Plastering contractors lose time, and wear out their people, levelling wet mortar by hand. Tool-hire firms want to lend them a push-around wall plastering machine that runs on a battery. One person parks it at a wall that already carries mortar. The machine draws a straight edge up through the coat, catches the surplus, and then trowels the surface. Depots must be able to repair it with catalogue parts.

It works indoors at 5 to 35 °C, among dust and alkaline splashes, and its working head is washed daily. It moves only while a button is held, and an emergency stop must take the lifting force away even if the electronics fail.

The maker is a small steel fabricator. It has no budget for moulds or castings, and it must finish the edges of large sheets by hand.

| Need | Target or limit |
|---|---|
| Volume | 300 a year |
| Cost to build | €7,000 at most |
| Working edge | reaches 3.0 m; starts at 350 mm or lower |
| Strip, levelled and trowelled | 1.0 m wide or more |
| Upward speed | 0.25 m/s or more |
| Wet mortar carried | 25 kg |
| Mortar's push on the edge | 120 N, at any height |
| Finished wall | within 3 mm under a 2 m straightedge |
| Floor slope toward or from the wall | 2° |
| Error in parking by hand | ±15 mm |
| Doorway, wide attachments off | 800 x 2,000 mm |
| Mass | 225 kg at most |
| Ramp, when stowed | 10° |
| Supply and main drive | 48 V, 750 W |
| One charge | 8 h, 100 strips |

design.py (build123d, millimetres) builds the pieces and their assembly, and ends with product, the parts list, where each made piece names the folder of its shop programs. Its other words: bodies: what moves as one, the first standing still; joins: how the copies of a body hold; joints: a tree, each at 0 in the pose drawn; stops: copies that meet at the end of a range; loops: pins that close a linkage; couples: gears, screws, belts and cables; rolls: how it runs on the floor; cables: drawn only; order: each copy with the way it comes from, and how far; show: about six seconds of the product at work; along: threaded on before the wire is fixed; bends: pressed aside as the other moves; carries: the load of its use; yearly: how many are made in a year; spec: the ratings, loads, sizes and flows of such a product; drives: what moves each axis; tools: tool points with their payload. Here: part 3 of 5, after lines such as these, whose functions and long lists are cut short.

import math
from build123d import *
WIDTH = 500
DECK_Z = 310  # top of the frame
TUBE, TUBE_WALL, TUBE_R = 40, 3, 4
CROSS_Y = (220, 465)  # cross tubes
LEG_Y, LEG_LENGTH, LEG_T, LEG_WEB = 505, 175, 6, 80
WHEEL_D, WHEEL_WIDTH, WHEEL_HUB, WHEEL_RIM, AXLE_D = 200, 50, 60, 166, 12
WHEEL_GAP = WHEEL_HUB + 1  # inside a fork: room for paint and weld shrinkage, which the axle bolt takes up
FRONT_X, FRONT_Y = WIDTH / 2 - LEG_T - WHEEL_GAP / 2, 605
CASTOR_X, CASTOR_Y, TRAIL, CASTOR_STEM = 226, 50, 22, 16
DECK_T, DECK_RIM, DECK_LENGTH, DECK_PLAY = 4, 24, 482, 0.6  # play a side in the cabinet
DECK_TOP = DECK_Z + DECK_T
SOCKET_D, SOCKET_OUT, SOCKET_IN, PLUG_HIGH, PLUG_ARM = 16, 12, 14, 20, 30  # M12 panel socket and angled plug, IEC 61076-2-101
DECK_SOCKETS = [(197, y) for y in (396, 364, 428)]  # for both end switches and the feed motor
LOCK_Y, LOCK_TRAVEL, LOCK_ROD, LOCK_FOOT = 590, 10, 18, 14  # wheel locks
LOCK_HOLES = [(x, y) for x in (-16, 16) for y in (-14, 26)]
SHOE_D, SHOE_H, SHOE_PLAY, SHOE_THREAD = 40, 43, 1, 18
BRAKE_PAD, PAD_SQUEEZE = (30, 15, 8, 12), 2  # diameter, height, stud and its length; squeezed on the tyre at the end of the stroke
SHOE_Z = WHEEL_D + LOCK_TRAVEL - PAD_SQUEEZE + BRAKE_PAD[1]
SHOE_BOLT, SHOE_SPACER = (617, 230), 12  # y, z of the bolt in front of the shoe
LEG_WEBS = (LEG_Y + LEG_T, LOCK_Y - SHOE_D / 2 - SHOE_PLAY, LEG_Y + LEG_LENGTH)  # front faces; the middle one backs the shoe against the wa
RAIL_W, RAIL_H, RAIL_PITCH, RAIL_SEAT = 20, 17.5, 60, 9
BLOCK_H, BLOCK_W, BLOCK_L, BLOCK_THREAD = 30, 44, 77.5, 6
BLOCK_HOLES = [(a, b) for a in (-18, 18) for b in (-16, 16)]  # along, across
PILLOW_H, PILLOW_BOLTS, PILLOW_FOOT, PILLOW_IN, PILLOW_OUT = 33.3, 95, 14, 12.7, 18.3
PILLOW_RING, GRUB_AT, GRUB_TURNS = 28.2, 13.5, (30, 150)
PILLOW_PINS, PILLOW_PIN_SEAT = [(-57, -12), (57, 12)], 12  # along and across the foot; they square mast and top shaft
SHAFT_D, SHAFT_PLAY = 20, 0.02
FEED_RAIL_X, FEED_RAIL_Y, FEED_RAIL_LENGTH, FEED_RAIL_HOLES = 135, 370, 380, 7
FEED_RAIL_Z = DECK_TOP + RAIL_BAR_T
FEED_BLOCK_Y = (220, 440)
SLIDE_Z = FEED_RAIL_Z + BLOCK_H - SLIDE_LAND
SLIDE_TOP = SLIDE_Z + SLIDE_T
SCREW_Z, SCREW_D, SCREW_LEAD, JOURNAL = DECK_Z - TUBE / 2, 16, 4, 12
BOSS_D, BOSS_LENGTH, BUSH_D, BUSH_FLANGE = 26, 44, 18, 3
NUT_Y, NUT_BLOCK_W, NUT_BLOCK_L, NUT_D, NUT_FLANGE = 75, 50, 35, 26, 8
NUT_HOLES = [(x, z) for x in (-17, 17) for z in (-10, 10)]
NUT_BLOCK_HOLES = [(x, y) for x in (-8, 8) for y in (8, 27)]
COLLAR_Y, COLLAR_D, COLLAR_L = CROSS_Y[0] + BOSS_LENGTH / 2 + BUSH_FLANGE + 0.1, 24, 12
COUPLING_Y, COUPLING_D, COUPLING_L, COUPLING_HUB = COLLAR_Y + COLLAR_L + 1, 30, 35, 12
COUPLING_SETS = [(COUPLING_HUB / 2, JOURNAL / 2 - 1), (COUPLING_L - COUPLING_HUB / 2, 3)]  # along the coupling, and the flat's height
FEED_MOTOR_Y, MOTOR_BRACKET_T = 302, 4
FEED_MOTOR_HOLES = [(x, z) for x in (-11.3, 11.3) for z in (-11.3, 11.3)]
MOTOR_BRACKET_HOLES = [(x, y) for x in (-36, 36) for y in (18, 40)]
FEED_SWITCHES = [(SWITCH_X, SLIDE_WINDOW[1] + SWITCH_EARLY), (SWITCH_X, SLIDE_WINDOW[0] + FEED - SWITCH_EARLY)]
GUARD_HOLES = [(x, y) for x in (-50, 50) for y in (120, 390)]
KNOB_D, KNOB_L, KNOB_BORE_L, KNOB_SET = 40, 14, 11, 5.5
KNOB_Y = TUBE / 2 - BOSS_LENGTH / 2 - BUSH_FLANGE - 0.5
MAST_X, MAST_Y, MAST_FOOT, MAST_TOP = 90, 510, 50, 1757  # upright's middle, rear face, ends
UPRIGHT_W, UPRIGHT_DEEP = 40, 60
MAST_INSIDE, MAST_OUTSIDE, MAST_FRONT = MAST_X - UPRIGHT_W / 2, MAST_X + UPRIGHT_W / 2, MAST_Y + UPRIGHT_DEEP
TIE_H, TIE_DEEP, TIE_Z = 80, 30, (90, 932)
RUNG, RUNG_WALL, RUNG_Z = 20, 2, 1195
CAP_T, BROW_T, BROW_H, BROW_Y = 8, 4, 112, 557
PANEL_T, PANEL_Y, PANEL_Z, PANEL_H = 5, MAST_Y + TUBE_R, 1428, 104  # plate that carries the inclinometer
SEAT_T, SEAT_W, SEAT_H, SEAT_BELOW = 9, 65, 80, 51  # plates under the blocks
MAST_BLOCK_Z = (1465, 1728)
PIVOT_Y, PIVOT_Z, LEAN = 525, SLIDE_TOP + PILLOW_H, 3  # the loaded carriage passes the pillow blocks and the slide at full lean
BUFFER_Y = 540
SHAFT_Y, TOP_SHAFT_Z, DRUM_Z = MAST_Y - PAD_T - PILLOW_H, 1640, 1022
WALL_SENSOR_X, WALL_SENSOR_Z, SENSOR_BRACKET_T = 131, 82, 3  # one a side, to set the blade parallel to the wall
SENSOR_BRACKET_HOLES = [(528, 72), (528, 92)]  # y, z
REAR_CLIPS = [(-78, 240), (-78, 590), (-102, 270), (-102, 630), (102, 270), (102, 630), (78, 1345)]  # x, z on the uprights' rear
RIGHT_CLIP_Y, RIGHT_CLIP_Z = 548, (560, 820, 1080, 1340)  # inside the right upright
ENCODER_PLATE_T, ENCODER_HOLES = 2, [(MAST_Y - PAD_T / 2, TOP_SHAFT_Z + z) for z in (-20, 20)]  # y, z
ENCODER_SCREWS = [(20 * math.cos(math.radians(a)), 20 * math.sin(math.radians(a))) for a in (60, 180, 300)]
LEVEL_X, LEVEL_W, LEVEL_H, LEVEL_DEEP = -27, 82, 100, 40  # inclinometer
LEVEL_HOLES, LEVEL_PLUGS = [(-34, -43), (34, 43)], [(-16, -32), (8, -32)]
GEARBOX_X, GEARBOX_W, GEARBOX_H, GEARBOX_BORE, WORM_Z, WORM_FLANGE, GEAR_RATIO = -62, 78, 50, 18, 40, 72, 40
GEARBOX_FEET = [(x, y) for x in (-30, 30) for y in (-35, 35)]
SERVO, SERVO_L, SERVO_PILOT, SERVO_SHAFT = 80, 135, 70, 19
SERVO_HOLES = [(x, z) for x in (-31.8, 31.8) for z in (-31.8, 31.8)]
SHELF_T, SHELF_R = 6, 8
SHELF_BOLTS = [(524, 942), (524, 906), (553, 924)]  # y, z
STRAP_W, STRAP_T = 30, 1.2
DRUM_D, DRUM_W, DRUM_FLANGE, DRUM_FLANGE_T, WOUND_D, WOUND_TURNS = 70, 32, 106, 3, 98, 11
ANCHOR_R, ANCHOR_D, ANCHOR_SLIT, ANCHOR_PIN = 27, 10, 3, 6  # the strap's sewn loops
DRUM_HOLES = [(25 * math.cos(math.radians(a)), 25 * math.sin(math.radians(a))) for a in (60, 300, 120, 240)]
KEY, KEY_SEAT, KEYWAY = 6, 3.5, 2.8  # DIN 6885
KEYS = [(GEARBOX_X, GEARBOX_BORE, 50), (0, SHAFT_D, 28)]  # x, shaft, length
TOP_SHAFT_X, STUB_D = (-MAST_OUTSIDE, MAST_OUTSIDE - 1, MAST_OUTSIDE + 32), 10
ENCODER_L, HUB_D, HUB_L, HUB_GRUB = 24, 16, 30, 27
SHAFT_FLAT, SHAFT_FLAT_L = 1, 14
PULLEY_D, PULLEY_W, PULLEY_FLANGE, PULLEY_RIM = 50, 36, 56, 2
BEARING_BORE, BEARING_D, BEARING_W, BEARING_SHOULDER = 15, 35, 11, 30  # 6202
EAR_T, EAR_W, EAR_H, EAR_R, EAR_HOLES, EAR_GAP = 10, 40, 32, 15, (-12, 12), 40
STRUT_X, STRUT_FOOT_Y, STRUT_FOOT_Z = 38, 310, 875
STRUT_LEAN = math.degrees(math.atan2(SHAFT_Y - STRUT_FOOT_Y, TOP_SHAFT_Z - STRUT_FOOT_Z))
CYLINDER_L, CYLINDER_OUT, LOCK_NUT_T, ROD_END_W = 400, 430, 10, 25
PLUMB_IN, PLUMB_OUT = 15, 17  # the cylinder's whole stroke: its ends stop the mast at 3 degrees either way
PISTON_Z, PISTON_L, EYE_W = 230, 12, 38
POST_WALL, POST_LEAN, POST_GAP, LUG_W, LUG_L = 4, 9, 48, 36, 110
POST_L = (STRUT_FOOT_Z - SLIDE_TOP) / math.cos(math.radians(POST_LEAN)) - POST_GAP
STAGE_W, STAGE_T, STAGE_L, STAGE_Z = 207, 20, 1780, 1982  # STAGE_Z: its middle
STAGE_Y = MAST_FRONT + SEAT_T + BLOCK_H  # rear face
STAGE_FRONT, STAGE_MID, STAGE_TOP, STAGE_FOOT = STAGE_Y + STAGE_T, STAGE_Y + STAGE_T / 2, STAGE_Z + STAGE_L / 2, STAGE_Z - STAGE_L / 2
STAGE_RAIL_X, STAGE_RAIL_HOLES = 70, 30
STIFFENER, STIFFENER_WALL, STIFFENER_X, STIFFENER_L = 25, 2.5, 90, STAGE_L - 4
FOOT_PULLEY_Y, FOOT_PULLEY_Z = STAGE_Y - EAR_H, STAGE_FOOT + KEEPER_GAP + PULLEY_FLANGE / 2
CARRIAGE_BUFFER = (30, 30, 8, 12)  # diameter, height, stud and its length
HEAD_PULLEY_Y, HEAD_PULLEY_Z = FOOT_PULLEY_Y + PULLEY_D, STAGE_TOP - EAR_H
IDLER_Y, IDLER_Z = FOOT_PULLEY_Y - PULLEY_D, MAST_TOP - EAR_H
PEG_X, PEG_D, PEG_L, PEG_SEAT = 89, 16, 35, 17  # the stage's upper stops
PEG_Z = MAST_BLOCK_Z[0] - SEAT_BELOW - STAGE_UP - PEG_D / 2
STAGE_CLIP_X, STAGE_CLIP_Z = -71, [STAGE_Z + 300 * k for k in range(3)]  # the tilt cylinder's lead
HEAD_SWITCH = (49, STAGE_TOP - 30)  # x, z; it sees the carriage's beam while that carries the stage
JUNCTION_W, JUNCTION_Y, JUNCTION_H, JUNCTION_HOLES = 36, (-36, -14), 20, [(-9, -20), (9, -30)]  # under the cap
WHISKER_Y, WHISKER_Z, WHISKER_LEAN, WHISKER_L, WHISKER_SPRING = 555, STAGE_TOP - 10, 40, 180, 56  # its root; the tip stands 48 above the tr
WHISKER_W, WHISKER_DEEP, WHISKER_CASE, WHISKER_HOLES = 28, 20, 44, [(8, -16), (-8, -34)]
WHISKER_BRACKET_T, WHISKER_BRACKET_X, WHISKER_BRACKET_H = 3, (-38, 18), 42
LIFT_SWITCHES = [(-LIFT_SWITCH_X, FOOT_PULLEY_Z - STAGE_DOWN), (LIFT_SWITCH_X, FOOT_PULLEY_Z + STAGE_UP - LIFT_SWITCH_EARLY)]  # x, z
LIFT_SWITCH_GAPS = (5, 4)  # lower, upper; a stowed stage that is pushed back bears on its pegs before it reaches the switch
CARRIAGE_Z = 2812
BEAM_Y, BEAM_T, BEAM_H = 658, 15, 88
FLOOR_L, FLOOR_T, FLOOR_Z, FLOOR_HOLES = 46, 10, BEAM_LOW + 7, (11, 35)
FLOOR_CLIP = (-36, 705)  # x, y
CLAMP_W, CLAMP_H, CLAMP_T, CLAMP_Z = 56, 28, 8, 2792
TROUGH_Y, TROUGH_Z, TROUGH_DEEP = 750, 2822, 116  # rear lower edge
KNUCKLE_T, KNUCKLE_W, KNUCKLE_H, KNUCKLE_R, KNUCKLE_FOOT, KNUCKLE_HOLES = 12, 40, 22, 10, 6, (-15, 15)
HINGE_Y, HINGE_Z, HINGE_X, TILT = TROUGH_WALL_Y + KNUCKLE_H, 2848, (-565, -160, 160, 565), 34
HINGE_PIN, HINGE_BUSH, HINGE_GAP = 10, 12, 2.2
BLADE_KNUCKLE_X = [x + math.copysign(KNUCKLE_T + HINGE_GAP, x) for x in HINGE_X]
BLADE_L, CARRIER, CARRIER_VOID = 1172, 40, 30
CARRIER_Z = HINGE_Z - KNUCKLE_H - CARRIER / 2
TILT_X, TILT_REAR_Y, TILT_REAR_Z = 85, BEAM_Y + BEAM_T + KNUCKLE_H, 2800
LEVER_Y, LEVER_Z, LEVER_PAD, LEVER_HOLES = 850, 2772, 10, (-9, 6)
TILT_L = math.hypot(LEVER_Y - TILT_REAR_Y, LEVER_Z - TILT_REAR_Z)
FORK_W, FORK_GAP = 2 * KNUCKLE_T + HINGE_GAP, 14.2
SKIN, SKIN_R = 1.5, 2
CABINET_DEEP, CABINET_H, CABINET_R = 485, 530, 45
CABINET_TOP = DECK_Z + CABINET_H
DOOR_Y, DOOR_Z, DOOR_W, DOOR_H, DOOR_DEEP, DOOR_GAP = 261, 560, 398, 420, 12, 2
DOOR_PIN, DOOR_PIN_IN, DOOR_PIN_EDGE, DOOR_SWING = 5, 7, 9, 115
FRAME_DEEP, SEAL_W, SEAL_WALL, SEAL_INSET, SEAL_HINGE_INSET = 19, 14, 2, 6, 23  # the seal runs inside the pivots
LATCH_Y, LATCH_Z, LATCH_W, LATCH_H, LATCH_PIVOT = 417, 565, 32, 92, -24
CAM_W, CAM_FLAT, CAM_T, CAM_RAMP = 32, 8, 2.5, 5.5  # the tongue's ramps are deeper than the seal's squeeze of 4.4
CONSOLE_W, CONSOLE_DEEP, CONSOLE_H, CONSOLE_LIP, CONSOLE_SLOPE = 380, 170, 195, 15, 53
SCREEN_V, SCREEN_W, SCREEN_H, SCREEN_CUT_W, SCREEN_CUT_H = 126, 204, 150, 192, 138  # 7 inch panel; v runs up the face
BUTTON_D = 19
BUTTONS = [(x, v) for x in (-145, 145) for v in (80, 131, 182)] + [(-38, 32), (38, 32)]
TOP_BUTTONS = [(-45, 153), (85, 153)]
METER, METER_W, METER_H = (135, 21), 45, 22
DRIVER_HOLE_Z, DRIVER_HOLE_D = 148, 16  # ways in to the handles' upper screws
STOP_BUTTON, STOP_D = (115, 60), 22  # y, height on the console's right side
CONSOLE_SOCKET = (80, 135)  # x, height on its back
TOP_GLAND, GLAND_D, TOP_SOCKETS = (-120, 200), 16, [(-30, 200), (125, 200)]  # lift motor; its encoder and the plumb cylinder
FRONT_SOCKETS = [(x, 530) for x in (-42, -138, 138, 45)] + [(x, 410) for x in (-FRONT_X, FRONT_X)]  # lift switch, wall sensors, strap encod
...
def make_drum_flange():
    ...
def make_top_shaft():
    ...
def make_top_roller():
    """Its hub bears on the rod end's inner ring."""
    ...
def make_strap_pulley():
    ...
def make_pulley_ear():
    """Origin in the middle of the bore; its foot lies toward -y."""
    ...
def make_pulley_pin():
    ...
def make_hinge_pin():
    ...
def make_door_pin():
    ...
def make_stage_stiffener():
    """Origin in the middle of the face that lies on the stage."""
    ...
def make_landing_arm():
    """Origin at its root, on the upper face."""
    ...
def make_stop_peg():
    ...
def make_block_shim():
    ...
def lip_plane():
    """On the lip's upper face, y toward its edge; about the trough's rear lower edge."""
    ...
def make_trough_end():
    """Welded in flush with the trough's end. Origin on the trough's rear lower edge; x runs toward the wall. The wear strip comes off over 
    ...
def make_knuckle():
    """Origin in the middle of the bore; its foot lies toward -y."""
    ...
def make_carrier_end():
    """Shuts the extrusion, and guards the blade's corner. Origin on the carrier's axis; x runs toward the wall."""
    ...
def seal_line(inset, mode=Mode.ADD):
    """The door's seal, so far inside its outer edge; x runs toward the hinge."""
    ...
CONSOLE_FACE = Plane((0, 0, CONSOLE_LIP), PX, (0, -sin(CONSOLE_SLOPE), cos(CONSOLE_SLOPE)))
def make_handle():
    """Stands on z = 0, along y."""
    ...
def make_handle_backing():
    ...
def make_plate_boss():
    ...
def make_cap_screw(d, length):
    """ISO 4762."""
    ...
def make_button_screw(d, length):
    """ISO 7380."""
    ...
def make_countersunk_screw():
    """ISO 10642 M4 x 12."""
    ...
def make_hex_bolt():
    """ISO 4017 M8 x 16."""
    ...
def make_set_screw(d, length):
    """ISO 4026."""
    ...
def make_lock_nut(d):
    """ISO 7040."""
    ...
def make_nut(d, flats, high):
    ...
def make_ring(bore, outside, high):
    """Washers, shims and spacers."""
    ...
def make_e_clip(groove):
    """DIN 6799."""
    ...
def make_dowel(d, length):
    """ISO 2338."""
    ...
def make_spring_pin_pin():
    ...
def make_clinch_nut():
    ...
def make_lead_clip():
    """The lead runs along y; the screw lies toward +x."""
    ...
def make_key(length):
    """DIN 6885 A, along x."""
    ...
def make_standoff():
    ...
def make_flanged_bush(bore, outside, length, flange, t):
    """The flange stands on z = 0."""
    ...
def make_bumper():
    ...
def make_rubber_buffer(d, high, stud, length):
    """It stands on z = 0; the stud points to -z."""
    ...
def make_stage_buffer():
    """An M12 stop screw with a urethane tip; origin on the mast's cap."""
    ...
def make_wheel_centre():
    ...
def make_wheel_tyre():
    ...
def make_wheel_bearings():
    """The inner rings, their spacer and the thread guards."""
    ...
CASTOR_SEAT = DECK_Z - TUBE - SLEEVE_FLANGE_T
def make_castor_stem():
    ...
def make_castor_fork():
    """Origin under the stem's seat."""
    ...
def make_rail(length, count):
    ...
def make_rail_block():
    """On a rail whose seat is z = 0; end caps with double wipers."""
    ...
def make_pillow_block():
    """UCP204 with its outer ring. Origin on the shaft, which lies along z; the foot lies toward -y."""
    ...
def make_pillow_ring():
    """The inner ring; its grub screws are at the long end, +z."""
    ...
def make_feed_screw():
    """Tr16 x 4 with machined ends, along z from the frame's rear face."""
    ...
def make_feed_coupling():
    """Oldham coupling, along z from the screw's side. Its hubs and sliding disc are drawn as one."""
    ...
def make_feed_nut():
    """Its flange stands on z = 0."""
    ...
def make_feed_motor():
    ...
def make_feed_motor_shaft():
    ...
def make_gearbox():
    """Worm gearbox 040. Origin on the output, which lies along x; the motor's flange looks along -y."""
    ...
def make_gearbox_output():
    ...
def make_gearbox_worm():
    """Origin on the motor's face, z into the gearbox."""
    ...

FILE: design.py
def make_servo_motor():
    """80 frame with brake and encoder. Origin on the flange; the shaft points along +z."""
    with BuildPart() as motor:
        with BuildSketch():
            RectangleRounded(SERVO, SERVO, 4)
        extrude(amount=-8)
        with BuildSketch():
            Rectangle(SERVO, SERVO)
            with Locations(SERVO_HOLES):
                Rectangle(18, 18, mode=CUT)
        extrude(amount=24 - SERVO_L)
        barrel(66, 24 - SERVO_L, -SERVO_L)  # encoder cover
        barrel(SERVO_PILOT, 0, 3)
        block(-14, 14, -SERVO / 2 - 12, 0, -104, -76)  # power and brake plug
        barrel(SERVO_SHAFT + 0.1, 3, -90, CUT)
        barrel(41, -13.9, -74.1, CUT)  # air gap round the magnets
        holes([(x, y, 0) for x, y in SERVO_HOLES], PZ, CLEAR[6], 8)
    return motor.part


def make_servo_shaft():
    with BuildPart() as shaft:
        barrel(SERVO_SHAFT - SHAFT_PLAY, -89.9, 35)
        barrel(40, -14, -74)
        block(-KEY / 2, KEY / 2, 0, SERVO_SHAFT / 2 + 2.5, 9, 34)
    return shaft.part


def make_wound_strap():
    """The turns on the drum, and the sewn loop in its anchor hole."""
    step = (WOUND_D - DRUM_D) / (4 * WOUND_TURNS)
    with BuildPart() as strap:
        with BuildSketch():
            with BuildLine():
                for r in (DRUM_D / 2, DRUM_D / 2 + STRAP_T):
                    for k in range(2 * WOUND_TURNS + 1):  # half turns about two centres
                        CenterArc((0, -step * (k % 2)), r + k * step, 180 * k - 90, -180 if k < 2 * WOUND_TURNS else -90)
                Line((0, -DRUM_D / 2), (0, -DRUM_D / 2 - STRAP_T))
                Line((-WOUND_D / 2, 0), (-WOUND_D / 2 - STRAP_T, 0))
            make_face()
            with Locations((0, -ANCHOR_R)):
                Rectangle(STRAP_T, DRUM_D / 2 - ANCHOR_R + 1, align=(Align.CENTER, Align.MAX))
                Circle(ANCHOR_PIN / 2 + STRAP_T)
                Circle(ANCHOR_PIN / 2, mode=CUT)
        extrude(amount=STRAP_W / 2, both=True)
    return strap.part


END_LOOP = (-CLAMP_H / 2 - ANCHOR_PIN / 2 - STRAP_T, ANCHOR_PIN / 2 + STRAP_T)


def make_strap_end():
    """Doubled and sewn round a pin, which can't pass the clamp."""
    with BuildPart() as strap:
        with BuildSketch(Plane.YZ):
            with Locations((END_LOOP[0], 0)):
                Rectangle(CLAMP_H / 2 + 2 - END_LOOP[0], 2 * STRAP_T, align=Align.MIN)
            with Locations(END_LOOP):
                Circle(ANCHOR_PIN / 2 + STRAP_T)
                Circle(ANCHOR_PIN / 2, mode=CUT)
        extrude(amount=STRAP_W / 2, both=True)
    return strap.part


def make_encoder():
    """Its face stands on z = 0."""
    with BuildPart() as encoder:
        turned((HUB_D / 2 + 0.1, 0), (26, 0), (26, ENCODER_L - 3), (23, ENCODER_L), (HUB_D / 2 + 0.1, ENCODER_L))
        holes([(u, v, 0) for u, v in ENCODER_SCREWS], NZ, 3, 6)
    return encoder.part


def make_encoder_hub():
    with BuildPart() as hub:
        add(make_ring(STUB_D, HUB_D, HUB_L))
        holes([(0, HUB_D / 2, HUB_GRUB)], PY, 3, HUB_D / 2)
    return hub.part


def make_plumb_cylinder():
    """Origin in the rear eye; the pin lies along x, the motor toward -y."""
    with BuildPart() as cylinder:
        with BuildSketch(Plane.YZ):
            Circle(15)
            Rectangle(30, 26, align=(Align.CENTER, Align.MIN))
            Circle(BEARING_BORE / 2, mode=CUT)
        extrude(amount=EYE_W / 2, both=True)
        with BuildSketch(Plane.XY.offset(26)):
            with Locations((0, -22)):
                SlotCenterToCenter(44, 44, rotation=90)
        extrude(amount=44)
        with Locations((0, -44)):
            barrel(40, 70, 150)
        barrel(40, 70, CYLINDER_L - 14)
        barrel(43, CYLINDER_L - 14, CYLINDER_L)  # wiper cap
        barrel(28.2, PISTON_Z, CYLINDER_L, CUT)
        barrel(33.2, PISTON_Z - PLUMB_IN, PISTON_Z + PISTON_L + PLUMB_OUT, CUT)
    return cylinder.part


def make_plumb_rod():
    with BuildPart() as rod:
        barrel(33, PISTON_Z, PISTON_Z + PISTON_L)
        barrel(28, PISTON_Z, CYLINDER_OUT)
        barrel(20, CYLINDER_OUT, CYLINDER_OUT + 38)
    return rod.part


def fork_end(z, way):
    """A clevis about a pin along x at z; its stem lies along way."""
    with BuildSketch(Plane.YZ) as outline:
        with Locations((0, z)):
            Circle(9)
            Rectangle(18, 20, align=(Align.CENTER, Align.MIN if way > 0 else Align.MAX))
            Circle(HINGE_PIN / 2, mode=CUT)
    extrude(outline.sketch, FORK_W / 2, both=True)
    block(-FORK_GAP / 2, FORK_GAP / 2, -10, 10, z - way * 10, z + way * 13, CUT)


def make_tilt_cylinder():
    with BuildPart() as cylinder:
        fork_end(0, 1)
        with BuildSketch(Plane.XY.offset(20)):
            with Locations((-14, 0)):
                SlotCenterToCenter(28, 26)
        extrude(amount=24)
        with Locations((-28, 0)):
            barrel(24, 44, 100)
        barrel(24, 44, 126)
        barrel(14.2, 48, 126, CUT)
    return cylinder.part


def make_tilt_rod():
    with BuildPart() as rod:
        barrel(14, 51, TILT_L - 20)
        fork_end(TILT_L, -1)
    return rod.part


def make_lock_motor():
    """The wheel lock's gear case and motor. Origin on the rod, on the leg's top."""
    with BuildPart() as case:
        with BuildSketch():
            with Locations((0, 21)):
                RectangleRounded(42, 98, 6)
        extrude(amount=LOCK_FOOT)
        with Locations((0, 52)):
            barrel(30, LOCK_FOOT, 132)
            barrel(12, 132, 152)
        holes([(0, 0, LOCK_FOOT)], PZ, LOCK_ROD + 0.2, LOCK_FOOT)
        holes([(x, y, LOCK_FOOT) for x, y in LOCK_HOLES], PZ, CLEAR[5], LOCK_FOOT)
    return case.part


def make_lock_tube():
    with BuildPart() as tube:
        barrel(30, LOCK_FOOT, 128)
        barrel(LOCK_ROD + 0.2, LOCK_FOOT, 70, CUT)
    return tube.part


def make_lock_cap():
    with BuildPart() as cap:
        turned((0, 128), (16, 128), (16, 150), (10, 160), (0, 160))
    return cap.part


def make_lock_rod():
    shoulder = SHOE_Z + SHOE_H - DECK_Z
    with BuildPart() as rod:
        barrel(LOCK_ROD, shoulder, 70)
        barrel(10, shoulder - 15, shoulder)
    return rod.part


# ---------------------------------------------------------------- bought: sensors, controls and power

def make_barrel_sensor():
    """M12 x 1; it looks along +z from z = 0."""
    with BuildPart() as sensor:
        turned((0, 0), (6, 0), (6, -58), (3.5, -60), (3.5, -SENSOR_L), (0, -SENSOR_L))
    return sensor.part


def make_inclinometer():
    """Stands on z = 0; its case is the mast's junction box too."""
    with BuildPart() as case:
        with BuildSketch():
            RectangleRounded(LEVEL_W, LEVEL_H, 5)
        extrude(amount=LEVEL_DEEP)
        fillet(case.edges().group_by(Axis.Z)[-1], 2)
        holes([(u, v, LEVEL_DEEP) for u, v in LEVEL_HOLES], PZ, CLEAR[4], LEVEL_DEEP)
        holes([(u, v, LEVEL_DEEP) for u, v in LEVEL_HOLES], PZ, 8, LEVEL_DEEP - 8)
        holes([(u, v, LEVEL_DEEP) for u, v in LEVEL_PLUGS], PZ, 12, 8)
    return case.part


def make_panel_socket():
    """Fitted from behind: the flange bears at z = 0, and the thread stands out through the wall."""
    with BuildPart() as socket:
        hexagon(18, -4, 0)
        barrel(14, -SOCKET_IN, -4)
        barrel(SOCKET_D, 0, SOCKET_OUT)
        holes([(0, 0, SOCKET_OUT)], PZ, 12, 9)
    return socket.part


def make_round_plug():
    """Angled; it seats on z = 0, and the lead leaves along x."""
    with BuildPart() as plug:
        turned((0, -8), (6, -8), (6, 0), (7.5, 0), (7.5, 11), (6.5, 12), (6.5, PLUG_HIGH + 5), (5, PLUG_HIGH + 6.5), (0, PLUG_HIGH + 6.5))
        with Locations(facing((0, 0, PLUG_HIGH), PX)):
            barrel(10, 0, PLUG_ARM - 10)
            barrel(8, PLUG_ARM - 10, PLUG_ARM)
    return plug.part


def make_junction_box():
    """Hangs under z = 0."""
    with BuildPart() as case:
        block(-JUNCTION_W / 2, JUNCTION_W / 2, *JUNCTION_Y, -JUNCTION_H, 0)
        fillet(case.edges().filter_by(Axis.Z), 2)
        holes([(x, y, 0) for x, y in JUNCTION_HOLES], PZ, CLEAR[4], JUNCTION_H)
    return case.part


def make_whisker_switch():
    """Origin at the spring's root; the spring points along z."""
    with BuildPart() as switch:
        block(-WHISKER_W / 2, WHISKER_W / 2, -WHISKER_DEEP / 2, WHISKER_DEEP / 2, -WHISKER_CASE, -8)
        fillet(switch.edges().filter_by(Axis.Z), 2)
        barrel(14, -8, 0)
        holes([(u, -WHISKER_DEEP / 2, v) for u, v in WHISKER_HOLES], NY, CLEAR[4], WHISKER_DEEP)
    return switch.part


def make_whisker_spring():
    with BuildPart() as spring:
        barrel(5, 0, WHISKER_SPRING)
    return spring.part

def make_whisker_tip():
    with BuildPart() as tip:
        turned((0, WHISKER_SPRING), (4, WHISKER_SPRING), (5, WHISKER_SPRING + 14), (5, WHISKER_L - 6), (3, WHISKER_L), (0, WHISKER_L))
    return tip.part


def make_push_button():
    """The head seats on z = 0."""
    with BuildPart() as button:
        turned((0, -25), (8, -25), (8, -14), (BUTTON_D / 2, -14), (BUTTON_D / 2, 0), (11, 0), (11, 1), (9, 2.5), (7.4, 2.5), (7.4, 1.5), (7, 1.5), (7, 3), (0, 3.5))
    return button.part


def make_domed_button():
    with BuildPart() as button:
        turned((0, -22), (8, -22), (8, -12), (BUTTON_D / 2, -12), (BUTTON_D / 2, 0), (13, 0), (13, 4), (10, 8), (5, 10), (0, 10.5))
    return button.part


def make_panel_device(head):
    """A 22 mm device with its contacts behind z = 0; head: the (radius, z) outline in front."""
    with BuildPart() as device:
        turned((0, -DEVICE_L), (10.5, -DEVICE_L), (10.5, -14), (STOP_D / 2, -14), (STOP_D / 2, 0), *head)
    return device.part


def make_stop_button():
    return make_panel_device([(14.5, 0), (14.5, 11), (8, 11), (8, 20), (15, 22), (15, 33), (10, 38), (0, 39)])


def make_isolator():
    with BuildPart() as isolator:
        add(make_panel_device([(24, 0), (24, 6), (15, 8), (15, 14), (0, 14)]))
        block(-20, 20, -4, 4, 14, 25)
    return isolator.part


def make_charging_socket():
    return make_panel_device([(15, 0), (15, 3), (13, 3), (13, 16), (0, 17)])


def make_cable_gland():
    """The thread points to -z."""
    d, flats, high, bore = GLAND_D, 19, 25, 10
    r = 0.55 * flats
    with BuildPart() as gland:
        hexagon(flats, 0, 3.5)
        turned((0, -8), (d / 2, -8), (d / 2, 5.5), (r, 7), (r, high - 6), (r - 3, high), (0, high))
        barrel(bore, -8, high, CUT)
    return gland.part


def make_antenna():
    """Its foot seals on z = 0; the lead leaves through the stud, which points to -z."""
    stud, foot, r = ANTENNA_STUD / 2, ANTENNA_FOOT / 2, ANTENNA_D / 2
    with BuildPart() as antenna:
        turned((0, -ANTENNA_STUD_L), (stud - 1, -ANTENNA_STUD_L), (stud, 1 - ANTENNA_STUD_L), (stud, 0), (foot, 0), (foot, 6), (r, 14), (r, ANTENNA_H), (0, ANTENNA_H))
        fillet(antenna.edges().sort_by(Axis.Z)[-1], 5)
    return antenna.part


def make_grommet(d, bore):
    """In a hole of diameter d in a sheet that lies under z = 0."""
    r, t = d / 2, SKIN
    with BuildPart() as grommet:
        turned((bore / 2, 1.5), (r + 2, 1.5), (r + 2, 0), (r, 0), (r, -t), (r + 0.6, -t), (r, -t - 2), (bore / 2, -t - 2))
    return grommet.part


def bezel(w, h, cut_w, cut_h, deep, window_w, window_h):
    with BuildPart() as case:
        with BuildSketch():
            RectangleRounded(w, h, 3)
        extrude(amount=5)
        chamfer(case.edges().group_by(Axis.Z)[-1], 1)
        block(0.3 - cut_w / 2, cut_w / 2 - 0.3, 0.3 - cut_h / 2, cut_h / 2 - 0.3, -deep, 0)
        block(-window_w / 2, window_w / 2, -window_h / 2, window_h / 2, 3, 5, CUT)
    return case.part


def make_touch_panel():
    return bezel(SCREEN_W, SCREEN_H, SCREEN_CUT_W, SCREEN_CUT_H, 28, 154, 90)


def make_charge_meter():
    """Two barbs hold it in the console."""
    wall = METER_W / 2 - 0.3
    with BuildPart() as meter:
        add(bezel(METER_W + 6, METER_H + 6, METER_W, METER_H, 14, 30, 14))
        with BuildSketch(Plane.XZ):
            for s in SIDES:
                Polygon((s * wall, -SKIN), (s * (wall + 0.8), -SKIN), (s * wall, -7), align=None)
        extrude(amount=4, both=True)
        for s in SIDES:  # behind each barb's spring arm
            block(s * (wall - 2.2), s * (wall - 1), -METER_H / 2, METER_H / 2, -14, 0, CUT)
    return meter.part


def make_glass(w, h):
    with BuildPart() as glass:
        block(-w / 2, w / 2, -h / 2, h / 2, 3, 4.2)
    return glass.part


def make_clamp_frame(cut_w, cut_h):
    """Grips a panel instrument from behind."""
    with BuildPart() as frame:
        with BuildSketch(Plane.XY.offset(-SKIN)):
            Rectangle(cut_w + 5, cut_h + 5)
            Rectangle(cut_w - 0.6, cut_h - 0.6, mode=CUT)
        extrude(amount=-6)
    return frame.part


def make_latch_case():
    """Flush latch; origin on the door's face, y up."""
    with BuildPart() as case:
        with BuildSketch():
            SlotOverall(LATCH_H + 8, LATCH_W, rotation=90)
        extrude(amount=3)
        with BuildSketch():
            RectangleRounded(LATCH_W - 6.4, LATCH_H - 8.4, 4)
        extrude(amount=-18)
        holes([(0, LATCH_PIVOT, 3)], PZ, 8.2, 21)
        holes([(0, 30, 3)], PZ, 12, 1)  # key cylinder
    return case.part


def make_latch_clamp():
    with BuildPart() as clamp:
        with BuildSketch(Plane.XY.offset(-SKIN)):
            RectangleRounded(LATCH_W, LATCH_H - 2, 5)
            RectangleRounded(LATCH_W - 6.4, LATCH_H - 8.4, 4, mode=CUT)
        extrude(amount=-8)
    return clamp.part


def make_latch_handle():
    """Origin on its spindle, whose square end carries the tongue."""
    with BuildPart() as handle:
        with BuildSketch(Plane.XY.offset(3.1)):
            with Locations((0, 16)):
                SlotOverall(54, 18, rotation=90)
        extrude(amount=3)
        barrel(8, 3.1, -SKIN - FRAME_DEEP)
        block(-2.5, 2.5, -2.5, 2.5, 0, -SKIN - FRAME_DEEP - 3)
    return handle.part


def make_latch_tongue():
    """Its edges are bent back into ramps, which draw the door onto its gasket."""
    face = -SKIN - FRAME_DEEP
    section = [(CAM_W / 2, face - CAM_RAMP), (CAM_FLAT / 2, face), (-CAM_FLAT / 2, face), (-CAM_W / 2, face - CAM_RAMP)]
    with BuildPart() as tongue:
        extrude(folded(Plane.YZ.offset(9), section, CAM_T, 1), 50, dir=NX)
        with BuildSketch(Plane.XY.offset(face)):
            with Locations((-16, 0)):
                RectangleRounded(50, CAM_W - 0.5, 5)
            Rectangle(5, 5, mode=CUT)
        extrude(amount=-2 * CAM_RAMP, mode=Mode.INTERSECT)
    return tongue.part


def make_door_gasket():
    """A hollow ring on the door's frame, 22 high when free. It is drawn as the shut door squeezes it, by a fifth."""
    high = FRAME_DEEP - SKIN + 0.4
    with BuildPart() as gasket:
        for wall, mode in ((0, Mode.ADD), (SEAL_WALL, CUT)):
            with BuildSketch(Plane.XY.offset(SKIN + wall)):
                seal_line(wall)
                seal_line(SEAL_W - wall, CUT)
            extrude(amount=high - 2 * wall, mode=mode)
    return gasket.part


def make_battery():
    """Two pegs hold its rear, their collars against the shelf's upstand, and two screws its tab."""
    front, collar = BATTERY_DEEP / 2, BATTERY_Y - BATTERY_DEEP / 2 - BRIDGE_REAR - BRIDGE_T
    with BuildPart() as battery:
        with BuildSketch():
            RectangleRounded(BATTERY_W, BATTERY_DEEP, 8)
        extrude(amount=BATTERY_H)
        block(8 - BATTERY_W / 2, BATTERY_W / 2 - 8, 0, front + BATTERY_TAB, 0, BATTERY_FOOT)
        with Locations([facing((s * BATTERY_PEG_X, -front, BATTERY_PEG_Z), NY) for s in SIDES]):
            barrel(BATTERY_PEG + 8, 0, collar)
            barrel(BATTERY_PEG, collar, collar + 6)
            with Locations((0, 0, collar + 8)):
                Cone(BATTERY_PEG / 2, BATTERY_PEG / 2 - 2, 4)
        with BuildSketch(Plane.XY.offset(GRIP_Z)):
            RectangleRounded(BATTERY_W + 2 * GRIP_OUT, GRIP_W, 14)
            RectangleRounded(BATTERY_W + 2 * GRIP_OUT - 16, GRIP_W - 16, 6, mode=CUT)
        extrude(amount=GRIP_T)
        holes([(x, y, BATTERY_FOOT) for x, y in BATTERY_HOLES], PZ, 7, BATTERY_FOOT)
        holes([(BATTERY_SOCKET[0], front, BATTERY_SOCKET[1])], PY, BATTERY_PLUG_D, 13)
    return battery.part


def make_battery_plug():
    """It seats on z = 0."""
    r = BATTERY_PLUG_D / 2
    with BuildPart() as plug:
        turned((0, -12), (r, -12), (r, 0), (r + 4, 0), (r + 4, 16), (r + 1, 18), (r - 2, BATTERY_PLUG_L), (0, BATTERY_PLUG_L))
    return plug.part


def make_unit(unit):
    """A cased unit with two mounting ears, standing on z = 0."""
    _, _, wide, high, deep, terminals = unit
    with BuildPart() as case:
        with BuildSketch():
            RectangleRounded(wide, high, 3)
        extrude(amount=deep - TERMINAL_H)
        with BuildSketch():
            with Locations(*terminals.values()):
                Circle(TERMINAL_D / 2)
        extrude(amount=deep)
        if unit in (DRIVE_UNIT, CONVERTER_UNIT):  # cooling fins
            with Locations([(s * wide / 2, 0, z) for s in SIDES for z in range(FIN_PITCH, deep - 2 * TERMINAL_H, FIN_PITCH)]):
                Box(10, high, FIN_PITCH / 2, mode=CUT)
        block(-9, 9, -high / 2 - 2 * UNIT_EAR, high / 2 + 2 * UNIT_EAR, 0, UNIT_FOOT)
        holes([(0, s * (high / 2 + UNIT_EAR), UNIT_FOOT) for s in SIDES], PZ, CLEAR[4], UNIT_FOOT)
    return case.part


# ---------------------------------------------------------------- places

def sideways(x, y, z):
    """Left and right, each looking outward."""
    return [facing((s * x, y, z), (s, 0, 0), (0, s, 0)) for s in SIDES]


def both(x, y, z):
    return [Pos(s * x, y, z) for s in SIDES]


def pinned(places, pin):
    """Where the clips of pins at these places sit."""
    return [p * Pos(0, 0, pin[1] + PIN_FLOAT + 0.05) for p in places]


AXLES = sideways(FRONT_X, FRONT_Y, WHEEL_D / 2) + sideways(CASTOR_X, CASTOR_Y - TRAIL, WHEEL_D / 2)
FORK_HALF = WHEEL_GAP / 2 + LEG_T
FLIP = Rot(180, 0, 0)
LOCKS = both(FRONT_X, LOCK_Y, DECK_Z)
FEED_RAILS = [facing((s * FEED_RAIL_X, FEED_RAIL_Y, FEED_RAIL_Z), PZ, PY) for s in SIDES]
FEED_BLOCKS = [facing((s * FEED_RAIL_X, y, FEED_RAIL_Z), PZ, PY) for s in SIDES for y in FEED_BLOCK_Y]
COLLAR, COUPLING = facing((0, COLLAR_Y, SCREW_Z), PY), facing((0, COUPLING_Y, SCREW_Z), PY)
FEED_MOTOR = facing((0, FEED_MOTOR_Y, SCREW_Z), NY, NX)
STAGE_RAILS = [facing((s * STAGE_RAIL_X, STAGE_Y, STAGE_Z), NY, PZ) for s in SIDES] + [facing((s * STAGE_W / 2, STAGE_MID, STAGE_Z), (s, 0, 0), PZ) for s in SIDES]
MAST_BLOCKS = [p * Pos(z - STAGE_Z, 0, 0) for p in STAGE_RAILS[:2] for z in MAST_BLOCK_Z]
CARRIAGE_BLOCKS = [p * Pos(CARRIAGE_Z - STAGE_Z, 0, 0) for p in STAGE_RAILS[2:]]
PADS = [(-1, TOP_SHAFT_Z), (1, TOP_SHAFT_Z), (1, DRUM_Z)]
PILLOWS = sideways(FEED_RAIL_X, PIVOT_Y, PIVOT_Z) + [facing((s * MAST_X, SHAFT_Y, z), (s, 0, 0), (0, 0, s)) for s, z in PADS]
PILLOW_FEET = [p * facing((s * PILLOW_BOLTS / 2, PILLOW_FOOT - PILLOW_H, 0), PY) for p in PILLOWS for s in SIDES]
PILLOW_DOWELS = [p * facing((u, PILLOW_FOOT - PILLOW_H, v), PY) for p in PILLOWS[:4] for u, v in PILLOW_PINS]  # the drum's block floats, to line up with the gearbox
GRUBS = [p * facing((0, 0, GRUB_AT), (cos(a), sin(a), 0)) for p in PILLOWS for a in GRUB_TURNS]
DRUM, TOP_SHAFT = facing((0, SHAFT_Y, DRUM_Z), PX), facing((0, SHAFT_Y, TOP_SHAFT_Z), PX)
ENCODER_FACE = TOP_SHAFT * Pos(0, 0, MAST_OUTSIDE + ENCODER_PLATE_T)
SERVO_FACE = facing((GEARBOX_X, SHAFT_Y - WORM_FLANGE, DRUM_Z + WORM_Z), PY, NX)
PULLEYS = [facing((0, IDLER_Y, IDLER_Z), PX, NY), facing((0, FOOT_PULLEY_Y, FOOT_PULLEY_Z), PX, PZ), facing((0, HEAD_PULLEY_Y, HEAD_PULLEY_Z), PX, NY)]
BEARINGS = [p * Pos(0, 0, z) for p in PULLEYS for z in (-PULLEY_W / 2, PULLEY_W / 2 - BEARING_W)]
STRUT = Pos(STRUT_X, STRUT_FOOT_Y, STRUT_FOOT_Z) * Rot(-STRUT_LEAN, 0, 0)
PULLEY_PINS = [p * Pos(0, 0, -PULLEY_PIN[1] / 2) for p in PULLEYS]
STRUT_PIN_SEAT = facing((STRUT_X - TUBE / 2 - EAR_T, STRUT_FOOT_Y, STRUT_FOOT_Z), PX)
STAGE = facing((0, STAGE_Y, STAGE_Z), NY)
STAGE_HEAD, STAGE_HEEL = Pos(0, STAGE_Y, STAGE_TOP), Pos(0, STAGE_Y, STAGE_FOOT)
STIFFENERS = [facing((s * STIFFENER_X, STAGE_FRONT, STAGE_Z), PY, NX) for s in SIDES]
JUNCTION = STAGE_HEAD * Pos(0, 0, -WHISKER_BRACKET_T)
WHISKER_ROOT = Pos(0, WHISKER_Y, WHISKER_Z) * Rot(0, WHISKER_LEAN, 0)
PEGS = [facing((s * PEG_X, STAGE_Y, PEG_Z), NY) for s in SIDES]
TROUGH = Pos(0, TROUGH_Y, TROUGH_Z)
LIP_FACE = TROUGH * lip_plane().location
WALL_KNUCKLES = [facing((x, HINGE_Y, HINGE_Z), PX, NZ) for x in HINGE_X] + [facing((TILT_X, TILT_REAR_Y, TILT_REAR_Z), PX, NZ)]
BLADE_KNUCKLES = [facing((x, HINGE_Y, HINGE_Z), PX) for x in BLADE_KNUCKLE_X]
OUTWARD = [(math.copysign(1, x), 0, 0) for x in HINGE_X]
TILT_EYES = [facing((TILT_X, y, z), NX) for y, z in ((TILT_REAR_Y, TILT_REAR_Z), (LEVER_Y, LEVER_Z))]
HINGES = [facing((x, HINGE_Y, HINGE_Z), way) for x, way in zip(HINGE_X, OUTWARD)]
HINGE_PINS = [p * Pos(0, 0, -KNUCKLE_T / 2) for p in HINGES] + [p * Pos(0, 0, -FORK_W / 2) for p in TILT_EYES]
HINGE_BUSHES = [p * Pos(0, 0, KNUCKLE_T / 2) for p in HINGES + TILT_EYES] + [p * Pos(0, 0, KNUCKLE_T / 2 + HINGE_GAP) * FLIP for p in HINGES]
TILT_WAY = (0, (LEVER_Y - TILT_REAR_Y) / TILT_L, (LEVER_Z - TILT_REAR_Z) / TILT_L)
TILT_CYLINDER = facing((TILT_X, TILT_REAR_Y, TILT_REAR_Z), TILT_WAY)
BLADE_SEAT = Pos(0, HINGE_Y, CARRIER_Z - CARRIER / 2)
CONSOLE = Pos(0, 0, CABINET_TOP)
FACE = CONSOLE * CONSOLE_FACE.location
BUTTON_SEATS = [FACE * Pos(x, v) for x, v in BUTTONS] + [CONSOLE * Pos(x, y, CONSOLE_H) for x, y in TOP_BUTTONS]
DEVICES = [facing((CONSOLE_W / 2, STOP_BUTTON[0], CABINET_TOP + STOP_BUTTON[1]), PX)] + [facing((WIDTH / 2, y, z), PX) for y, z in SIDE_SOCKETS]
GLAND, ANTENNA = CONSOLE * Pos(*TOP_GLAND), CONSOLE * Pos(*ANTENNA_AT)
SOCKETS = ([(facing((x, y, DECK_TOP), NZ, NX), DECK_T) for x, y in DECK_SOCKETS]  # place, with x along the plug's lead, and wall
           + [(facing((x, CABINET_DEEP - SKIN, z), PY, way), SKIN) for (x, z), way in zip(FRONT_SOCKETS, (PZ, PZ, PZ, NZ, NZ, NZ))]
           + [(facing((x, y, CABINET_TOP - SKIN), PZ, PY), SKIN) for x, y in TOP_SOCKETS]
           + [(CONSOLE * facing((CONSOLE_SOCKET[0], CONSOLE_DEEP - SKIN, CONSOLE_SOCKET[1]), PY, PZ), SKIN)])
PLUGS = [p * Pos(0, 0, SOCKET_OUT) for p, _ in SOCKETS]
DOOR_FRAME = facing((FRAME_DEEP + SKIN - WIDTH / 2, DOOR_Y, DOOR_Z), NX, NY)
DOOR_AXIS = (DOOR_PIN_IN - WIDTH / 2, DOOR_Y - DOOR_W / 2 + DOOR_PIN_EDGE)
DOOR_PINS = [facing((*DOOR_AXIS, DOOR_Z + s * (DOOR_H / 2 + DOOR_GAP + SKIN)), (0, 0, -s), PX) for s in SIDES]
LATCH = facing((-WIDTH / 2, LATCH_Y, LATCH_Z), NX, NY)
TRAY = facing((TRAY_X, TRAY_Y, TRAY_Z), NX, NY)  # the face that carries the units
BATTERY = Pos(BATTERY_X, BATTERY_Y, DECK_TOP + BRIDGE_H)
BATTERY_PLUG = BATTERY * facing((BATTERY_SOCKET[0], BATTERY_DEEP / 2, BATTERY_SOCKET[1]), PY)
STRAP_END = facing((0, BEAM_Y, CLAMP_Z), NY)
LEAD_CLIPS = ([facing((x, MAST_Y, z), NY, NX if x > math.copysign(MAST_X, x) else PX) for x, z in REAR_CLIPS] + [facing((MAST_INSIDE, RIGHT_CLIP_Y, z), NX, NY) for z in RIGHT_CLIP_Z]
              + [facing((STAGE_CLIP_X, STAGE_FRONT, z), PY, PX) for z in STAGE_CLIP_Z] + [facing((*FLOOR_CLIP, FLOOR_Z - FLOOR_T / 2), NZ, NX)])
LEVEL = facing((LEVEL_X, PANEL_Y, PANEL_Z), NY)
LEVEL_SEATS = [LEVEL * Pos(u, v, LEVEL_DEEP) * Rot(0, 0, turn) for (u, v), turn in zip(LEVEL_PLUGS, (-90, 0))]
SENSOR_NUT_T, SWITCH_Y = 4, [FOOT_PULLEY_Y - EAR_R - gap for gap in LIFT_SWITCH_GAPS]
SENSORS = ([(facing((x, y, SLIDE_Z - 3), PZ), SLIDE_Z - 3 - DECK_TOP, DECK_T) for x, y in FEED_SWITCHES]  # place, stand-out, wall
           + [(facing((x, face, z), PY), face - y - t, t) for (x, z), face, y, t in zip(LIFT_SWITCHES, SWITCH_Y, (MAST_Y, PANEL_Y), (TIE_DEEP, PANEL_T))]
           + [(facing((HEAD_SWITCH[0], BEAM_Y - 3, HEAD_SWITCH[1]), PY), BEAM_Y - 3 - STAGE_FRONT, STAGE_T)]
           + [(facing((s * WALL_SENSOR_X, MAST_Y + 48, WALL_SENSOR_Z), PY), 48 - SENSOR_BRACKET_T, SENSOR_BRACKET_T) for s in SIDES])

if __name__ == "__main__":
    cap = {(d, length): make_cap_screw(d, length) for d, lengths in {3: (6,), 4: (6, 8, 10, 12, 25, 30), 5: (10, 12, 14, 16, 20), 6: (10, 16, 20, 25, 30, 35), 8: (85,), 10: (30,), 12: (90,)}.items() for length in lengths}
    button = {size: make_button_screw(*size) for size in ((3, 6), (4, 6), (4, 10), (5, 12), (6, 12), (6, 16))}
    lock_nut = {d: make_lock_nut(d) for d in (5, 6, 8, 12, 16)}
    clip = {groove: make_e_clip(groove) for groove in CLIPS}
    side_tube, cross_tube, leg_cheek, leg_top, leg_web, sleeve = make_side_tube(), make_cross_tube(), make_leg_cheek(), make_leg_top(), make_leg_web(), make_castor_sleeve()
    rail_bar, boss, lug, shoe = make_rail_bar(), make_screw_boss(), make_post_lug(), make_brake_shoe()
    centre, tyre, wheel_bearings, stem, fork = make_wheel_centre(), make_wheel_tyre(), make_wheel_bearings(), make_castor_stem(), make_castor_fork()
    lock_motor, lock_tube, lock_cap, lock_rod = make_lock_motor(), make_lock_tube(), make_lock_cap(), make_lock_rod()
    feed_rail, stage_rail, rail_block = make_rail(FEED_RAIL_LENGTH, FEED_RAIL_HOLES), make_rail(STAGE_L, STAGE_RAIL_HOLES), make_rail_block()
    screw_bush, hinge_bush = make_flanged_bush(JOURNAL + 0.02, BUSH_D + BUSH_PRESS, 12, 24, BUSH_FLANGE), make_flanged_bush(HINGE_PIN + 0.03, HINGE_BUSH + BUSH_PRESS, 10, 18, 1)
    pillow, pillow_ring, grub, washer = make_pillow_block(), make_pillow_ring(), make_set_screw(6, 6), make_ring(10.5, 20, 2)
    left_seat, right_seat, pad, pivot_pin, buffer, hex_bolt = make_left_seat(), make_right_seat(), make_bearing_pad(), make_pivot_pin(), make_stage_buffer(), make_hex_bolt()
    pulley, ear, pulley_pin, shim = make_strap_pulley(), make_pulley_ear(), make_pulley_pin(), make_ring(BEARING_BORE, 21, (EAR_GAP - PULLEY_W) / 2)
    inner_ring, outer_ring = make_ring(BEARING_BORE, 21.4, BEARING_W), make_ring(21.5, BEARING_D, BEARING_W)
    drum_flange, arm, peg, bumper, countersunk = make_drum_flange(), make_landing_arm(), make_stop_peg(), make_bumper(), make_countersunk_screw()
    knuckle, hinge_pin, door_pin, door_washer, handle, backing = make_knuckle(), make_hinge_pin(), make_door_pin(), make_ring(5.3, 10, 1), make_handle(), make_handle_backing()
    push_button, domed_button, socket, plug, sensor = make_push_button(), make_domed_button(), make_panel_socket(), make_round_plug(), make_barrel_sensor()
    button_nut, device_nut, socket_nut = make_nut(BUTTON_D, 22, 3), make_nut(STOP_D, 27, 5), make_nut(SOCKET_D, 19, 4)
    sensor_nut, buffer_nut, strut_nut = make_nut(12, 17, SENSOR_NUT_T), make_nut(12, 18, 10.8), make_nut(20, 30, LOCK_NUT_T)
    blind_grommet, plate_boss, standoff, lead_clip = make_grommet(DRIVER_HOLE_D, 0), make_plate_boss(), make_standoff(), make_lead_clip()
    brake_pad, carriage_buffer, spring_pin, coupling_screw = make_rubber_buffer(*BRAKE_PAD), make_rubber_buffer(*CARRIAGE_BUFFER), make_spring_pin_pin(), make_set_screw(5, 10)
    sensor_bracket, stiffener, block_shim, carrier_end, trough_end = make_sensor_bracket(), make_stage_stiffener(), make_block_shim(), make_carrier_end(), make_trough_end()
    drive_boss, sensor_boss, shoe_spacer, clinch_nut, anchor_pin = make_drive_boss(), make_sensor_boss(), make_ring(8.4, SHOE_SPACER, WHEEL_HUB), make_clinch_nut(), make_dowel(ANCHOR_PIN, STRAP_W)
    behind = Pos(0, 0, -SKIN) * FLIP

    assembly = Compound(children=[
        Pos(0, TUBE / 2, SCREW_Z) * make_rear_tube(),  # Rear tube-1
        *[Pos(s * (WIDTH - TUBE) / 2, TUBE / 2, SCREW_Z) * Rot(0, 90 + 90 * s, 0) * side_tube for s in SIDES],  # Side tube
        *[Pos(0, y, SCREW_Z) * cross_tube for y in CROSS_Y],  # Cross tube
        *[facing((s * FRONT_X + x, FRONT_Y, WHEEL_D / 2), PX) * leg_cheek for s in SIDES for x in (-FORK_HALF, WHEEL_GAP / 2)],  # Leg cheek
        *[p * Pos(0, 0, -LEG_T) * leg_top for p in LOCKS],  # Leg top
        *[facing((s * FRONT_X, y, DECK_Z - LEG_T - LEG_WEB / 2), NY) * leg_web for s in SIDES for y in LEG_WEBS],  # Leg web
        *[p * sleeve for p in both(CASTOR_X, CASTOR_Y, DECK_Z - TUBE)],  # Castor sleeve
        *[facing((0, y, SCREW_Z), PY) * boss for y in (TUBE / 2, CROSS_Y[0])],  # Screw boss
        Pos(0, 0, DECK_Z) * make_deck(),  # Deck-1
        *[p * rail_bar for p in both(FEED_RAIL_X, FEED_RAIL_Y, DECK_TOP)],  # Rail bar

        *[p * stem for p in both(CASTOR_X, CASTOR_Y, CASTOR_SEAT)],  # Castor stem
        *[p * fork for p in both(CASTOR_X, CASTOR_Y, CASTOR_SEAT)],  # Castor fork
        *[p * Rot(0, 0, 90) * lock_nut[16] for p in both(CASTOR_X, CASTOR_Y, DECK_TOP)],  # Castor nut
        *[p * centre for p in AXLES],  # Wheel centre
        *[p * tyre for p in AXLES],  # Tyre
        *[p * wheel_bearings for p in AXLES],  # Wheel bearings
        *[p * Pos(0, 0, FORK_HALF) * cap[12, 90] for p in AXLES],  # Axle bolt
        *[p * Pos(0, 0, -FORK_HALF) * FLIP * lock_nut[12] for p in AXLES],  # Axle nut
        *[p * lock_motor for p in LOCKS],  # Lock motor
        *[p * lock_tube for p in LOCKS],  # Lock tube
        *[p * lock_cap for p in LOCKS],  # Lock cap
        *[p * lock_rod for p in LOCKS],  # Lock rod
        *[p * Pos(x, y, LOCK_FOOT) * cap[5, 20] for p in LOCKS for x, y in LOCK_HOLES],  # Lock screw
        *[p * shoe for p in both(FRONT_X, LOCK_Y, SHOE_Z)],  # Brake shoe
        *[p * FLIP * brake_pad for p in both(FRONT_X, LOCK_Y, SHOE_Z)],  # Brake pad
        *[p * Pos(0, 0, -WHEEL_HUB / 2) * shoe_spacer for p in sideways(FRONT_X, *SHOE_BOLT)],  # Shoe spacer
        *[p * Pos(0, 0, FORK_HALF) * cap[8, 85] for p in sideways(FRONT_X, *SHOE_BOLT)],  # Shoe bolt
        *[p * Pos(0, 0, -FORK_HALF) * FLIP * lock_nut[8] for p in sideways(FRONT_X, *SHOE_BOLT)],  # Shoe nut

        *[p * feed_rail for p in FEED_RAILS],  # Feed rail
        *[p * Pos(x, 0, RAIL_SEAT) * cap[5, 16] for p in FEED_RAILS for x in along(RAIL_PITCH, FEED_RAIL_HOLES)],  # Feed rail screw
        *[p * rail_block for p in FEED_BLOCKS],  # Feed block
        Pos(0, PIVOT_Y, SLIDE_Z) * make_slide_plate(),  # Slide plate-1
        Pos(STRUT_X, STRUT_FOOT_Y, STRUT_FOOT_Z) * Rot(-POST_LEAN, 0, 0) * Pos(0, 0, -POST_L - POST_GAP) * make_strut_post(),  # Strut post-1
        *[facing((STRUT_X + x, STRUT_FOOT_Y, STRUT_FOOT_Z), PX, (0, cos(POST_LEAN), -sin(POST_LEAN))) * lug for x in (-TUBE / 2 - EAR_T, TUBE / 2)],  # Post lug
        *[p * Pos(a, b, SLIDE_TOP - FEED_RAIL_Z) * cap[5, 20] for p in FEED_BLOCKS for a, b in BLOCK_HOLES],  # Slide screw
        Pos(0, NUT_Y, SCREW_Z) * make_nut_block(),  # Nut block-1
        *[Pos(x, NUT_Y + y, SLIDE_TOP) * cap[6, 25] for x, y in NUT_BLOCK_HOLES],  # Nut block screw
        facing((0, NUT_Y, SCREW_Z), NY) * make_feed_nut(),  # Feed nut-1
        *[facing((x, NUT_Y - NUT_FLANGE, SCREW_Z + z), NY) * cap[5, 16] for x, z in NUT_HOLES],  # Feed nut screw
        facing((0, 0, SCREW_Z), PY) * make_feed_screw(),  # Feed screw-1
        *[facing((0, y + s * BOSS_LENGTH / 2, SCREW_Z), (0, s, 0)) * screw_bush for y, s in ((TUBE / 2, -1), (CROSS_Y[0], -1), (CROSS_Y[0], 1))],  # Screw bush
        facing((0, KNOB_Y, SCREW_Z), NY) * make_feed_knob(),  # Feed knob-1
        facing((0, KNOB_Y - KNOB_SET, SCREW_Z - JOURNAL / 2 + 0.015 - 12), NZ) * make_set_screw(5, 12),  # Knob set screw-1
        COLLAR * make_thrust_collar(),  # Thrust collar-1
        COLLAR * facing((0, COLLAR_D / 2, COLLAR_L / 2), PY) * spring_pin,  # Coupling pin-1
        COUPLING * make_feed_coupling(),  # Feed coupling-1
        *[COUPLING * facing((0, flat + 10, z), PY) * coupling_screw for z, flat in COUPLING_SETS],  # Coupling set screw
        Pos(0, FEED_MOTOR_Y, SCREW_Z) * make_feed_motor_bracket(),  # Feed motor bracket-1
        *[Pos(x, FEED_MOTOR_Y + y, DECK_TOP + MOTOR_BRACKET_T) * cap[4, 8] for x, y in MOTOR_BRACKET_HOLES],  # Motor bracket screw
        FEED_MOTOR * make_feed_motor(),  # Feed motor-1
        FEED_MOTOR * make_feed_motor_shaft(),  # Feed motor shaft-1
        *[FEED_MOTOR * Pos(x, y, MOTOR_BRACKET_T) * cap[4, 10] for x, y in FEED_MOTOR_HOLES],  # Feed motor screw
        Pos(0, 0, DECK_Z) * make_feed_guard(),  # Feed guard-1
        *[Pos(x, y, DECK_Z) * behind * button[4, 6] for x, y in GUARD_HOLES],  # Guard screw

        Pos(-MAST_X, MAST_Y + UPRIGHT_DEEP / 2, MAST_FOOT) * make_left_upright(),  # Left upright-1
        Pos(MAST_X, MAST_Y + UPRIGHT_DEEP / 2, MAST_FOOT) * make_right_upright(),  # Right upright-1
        Pos(0, MAST_Y + TIE_DEEP / 2, TIE_Z[0]) * make_mast_foot(),  # Mast foot-1
        Pos(0, MAST_Y + TIE_DEEP / 2, TIE_Z[1]) * make_mast_tie(),  # Mast tie-1
        Pos(0, PANEL_Y + RUNG / 2, RUNG_Z) * make_mast_rung(),  # Mast rung-1
        facing((0, PANEL_Y + PANEL_T, PANEL_Z), NY) * make_instrument_plate(),  # Instrument plate-1
        facing((0, BROW_Y + BROW_T, MAST_TOP), NY) * make_mast_brow(),  # Mast brow-1
        Pos(0, MAST_Y, MAST_TOP) * make_mast_cap(),  # Mast cap-1
        *[facing((-STAGE_RAIL_X, MAST_FRONT, z), NY) * left_seat for z in MAST_BLOCK_Z],  # Left seat
        *[facing((STAGE_RAIL_X, MAST_FRONT, z), NY) * right_seat for z in MAST_BLOCK_Z],  # Right seat
        *[facing((s * MAST_X, MAST_Y, z), NY) * pad for s, z in PADS[::2]],  # Bearing pad
        facing((MAST_X, MAST_Y, TOP_SHAFT_Z), NY) * make_encoder_pad(),  # Encoder pad-1
        *[facing((-MAST_OUTSIDE, y, z), NX) * drive_boss for y, z in SHELF_BOLTS],  # Drive boss
        *[facing((s * MAST_OUTSIDE, y, z), (s, 0, 0)) * sensor_boss for s in SIDES for y, z in SENSOR_BRACKET_HOLES],  # Sensor boss
        *[p * pivot_pin for p in sideways(MAST_OUTSIDE, PIVOT_Y, PIVOT_Z)],  # Pivot pin
        *[p * pillow for p in PILLOWS],  # Pillow block
        *[p * pillow_ring for p in PILLOWS],  # Pillow ring
        *[p * Pos(0, 0, (SHAFT_D - SHAFT_PLAY) / 2 + 6) * grub for p in GRUBS],  # Pillow grub screw
        *[p * washer for p in PILLOW_FEET],  # Pillow washer
        *[p * Pos(0, 0, 2) * cap[10, 30] for p in PILLOW_FEET],  # Pillow bolt
        *[p * spring_pin for p in PILLOW_DOWELS],  # Pillow pin
        *[p * rail_block for p in MAST_BLOCKS],  # Mast block
        *[p * Pos(a, b, BLOCK_H + SEAT_T) * cap[5, 14] for p in MAST_BLOCKS for a, b in BLOCK_HOLES],  # Mast block screw
        *[p * buffer for p in both(MAST_X, BUFFER_Y, MAST_TOP + CAP_T)],  # Stage buffer
        *[p * buffer_nut for p in both(MAST_X, BUFFER_Y, MAST_TOP + CAP_T)],  # Buffer nut
        *[Pos(s * MAST_OUTSIDE, MAST_Y, WALL_SENSOR_Z) * Rot(0, 90 + 90 * s, 0) * sensor_bracket for s in SIDES],  # Sensor bracket
        *[facing((s * (MAST_OUTSIDE + SENSOR_BRACKET_T), y, z), (s, 0, 0)) * cap[5, 10] for s in SIDES for y, z in SENSOR_BRACKET_HOLES],  # Sensor bracket screw
        *[p * sensor for p, _, _ in SENSORS[:5]],  # End switch
        *[p * sensor for p, _, _ in SENSORS[5:]],  # Wall sensor
        *[p * Pos(0, 0, z) * Rot(0, 0, 90) * sensor_nut for p, out, wall in SENSORS for z in (-out, -out - wall - SENSOR_NUT_T)],  # Sensor nut
        LEVEL * make_inclinometer(),  # Inclinometer-1
        *[LEVEL * Pos(u, v, 8) * cap[4, 12] for u, v in LEVEL_HOLES],  # Inclinometer screw
        *[p * plug for p in LEVEL_SEATS],  # Inclinometer plug

        Pos(GEARBOX_X, SHAFT_Y, DRUM_Z - GEARBOX_H) * make_gearbox_bracket(),  # Gearbox bracket-1
        *[facing((-MAST_OUTSIDE - SHELF_T, y, z), NX) * hex_bolt for y, z in SHELF_BOLTS],  # Gearbox bracket bolt
        Pos(GEARBOX_X, SHAFT_Y, DRUM_Z) * make_gearbox(),  # Gearbox-1
        DRUM * Pos(0, 0, GEARBOX_X) * make_gearbox_output(),  # Gearbox output-1
        SERVO_FACE * make_gearbox_worm(),  # Gearbox worm-1
        *[facing((GEARBOX_X + x, SHAFT_Y + y, DRUM_Z - GEARBOX_H - SHELF_T), NZ) * cap[6, 16] for x, y in GEARBOX_FEET],  # Gearbox screw
        SERVO_FACE * make_servo_motor(),  # Lift motor-1
        SERVO_FACE * make_servo_shaft(),  # Lift rotor-1
        *[SERVO_FACE * Pos(x, y, -8) * FLIP * cap[6, 16] for x, y in SERVO_HOLES],  # Lift motor screw
        DRUM * make_drum_shaft(),  # Drum shaft-1
        Pos(KEYS[0][0], SHAFT_Y, DRUM_Z + KEYS[0][1] / 2 - KEY_SEAT) * make_key(KEYS[0][2]),  # Gearbox key-1
        Pos(KEYS[1][0], SHAFT_Y, DRUM_Z + KEYS[1][1] / 2 - KEY_SEAT) * make_key(KEYS[1][2]),  # Drum key-1
        DRUM * make_drum(),  # Drum-1
        Pos(0, SHAFT_Y, DRUM_Z + SHAFT_D / 2 - KEY_SEAT + KEY + 16) * make_set_screw(6, 16),  # Drum set screw-1
        *[p * drum_flange for p in sideways(DRUM_W / 2, SHAFT_Y, DRUM_Z)],  # Drum flange
        *[p * Pos(v, u, DRUM_FLANGE_T) * button[4, 10] for p in sideways(DRUM_W / 2, SHAFT_Y, DRUM_Z) for u, v in DRUM_HOLES],  # Drum flange screw
        DRUM * make_wound_strap(),  # Wound strap-1
        DRUM * Pos(0, -ANCHOR_R, -STRAP_W / 2) * anchor_pin,  # Anchor pin-1
        TOP_SHAFT * make_top_shaft(),  # Top shaft-1
        TOP_SHAFT * make_top_roller(),  # Top roller-1
        Pos(0, SHAFT_Y, TOP_SHAFT_Z + SHAFT_D / 2 - SHAFT_FLAT + 12) * make_set_screw(6, 12),  # Roller set screw-1
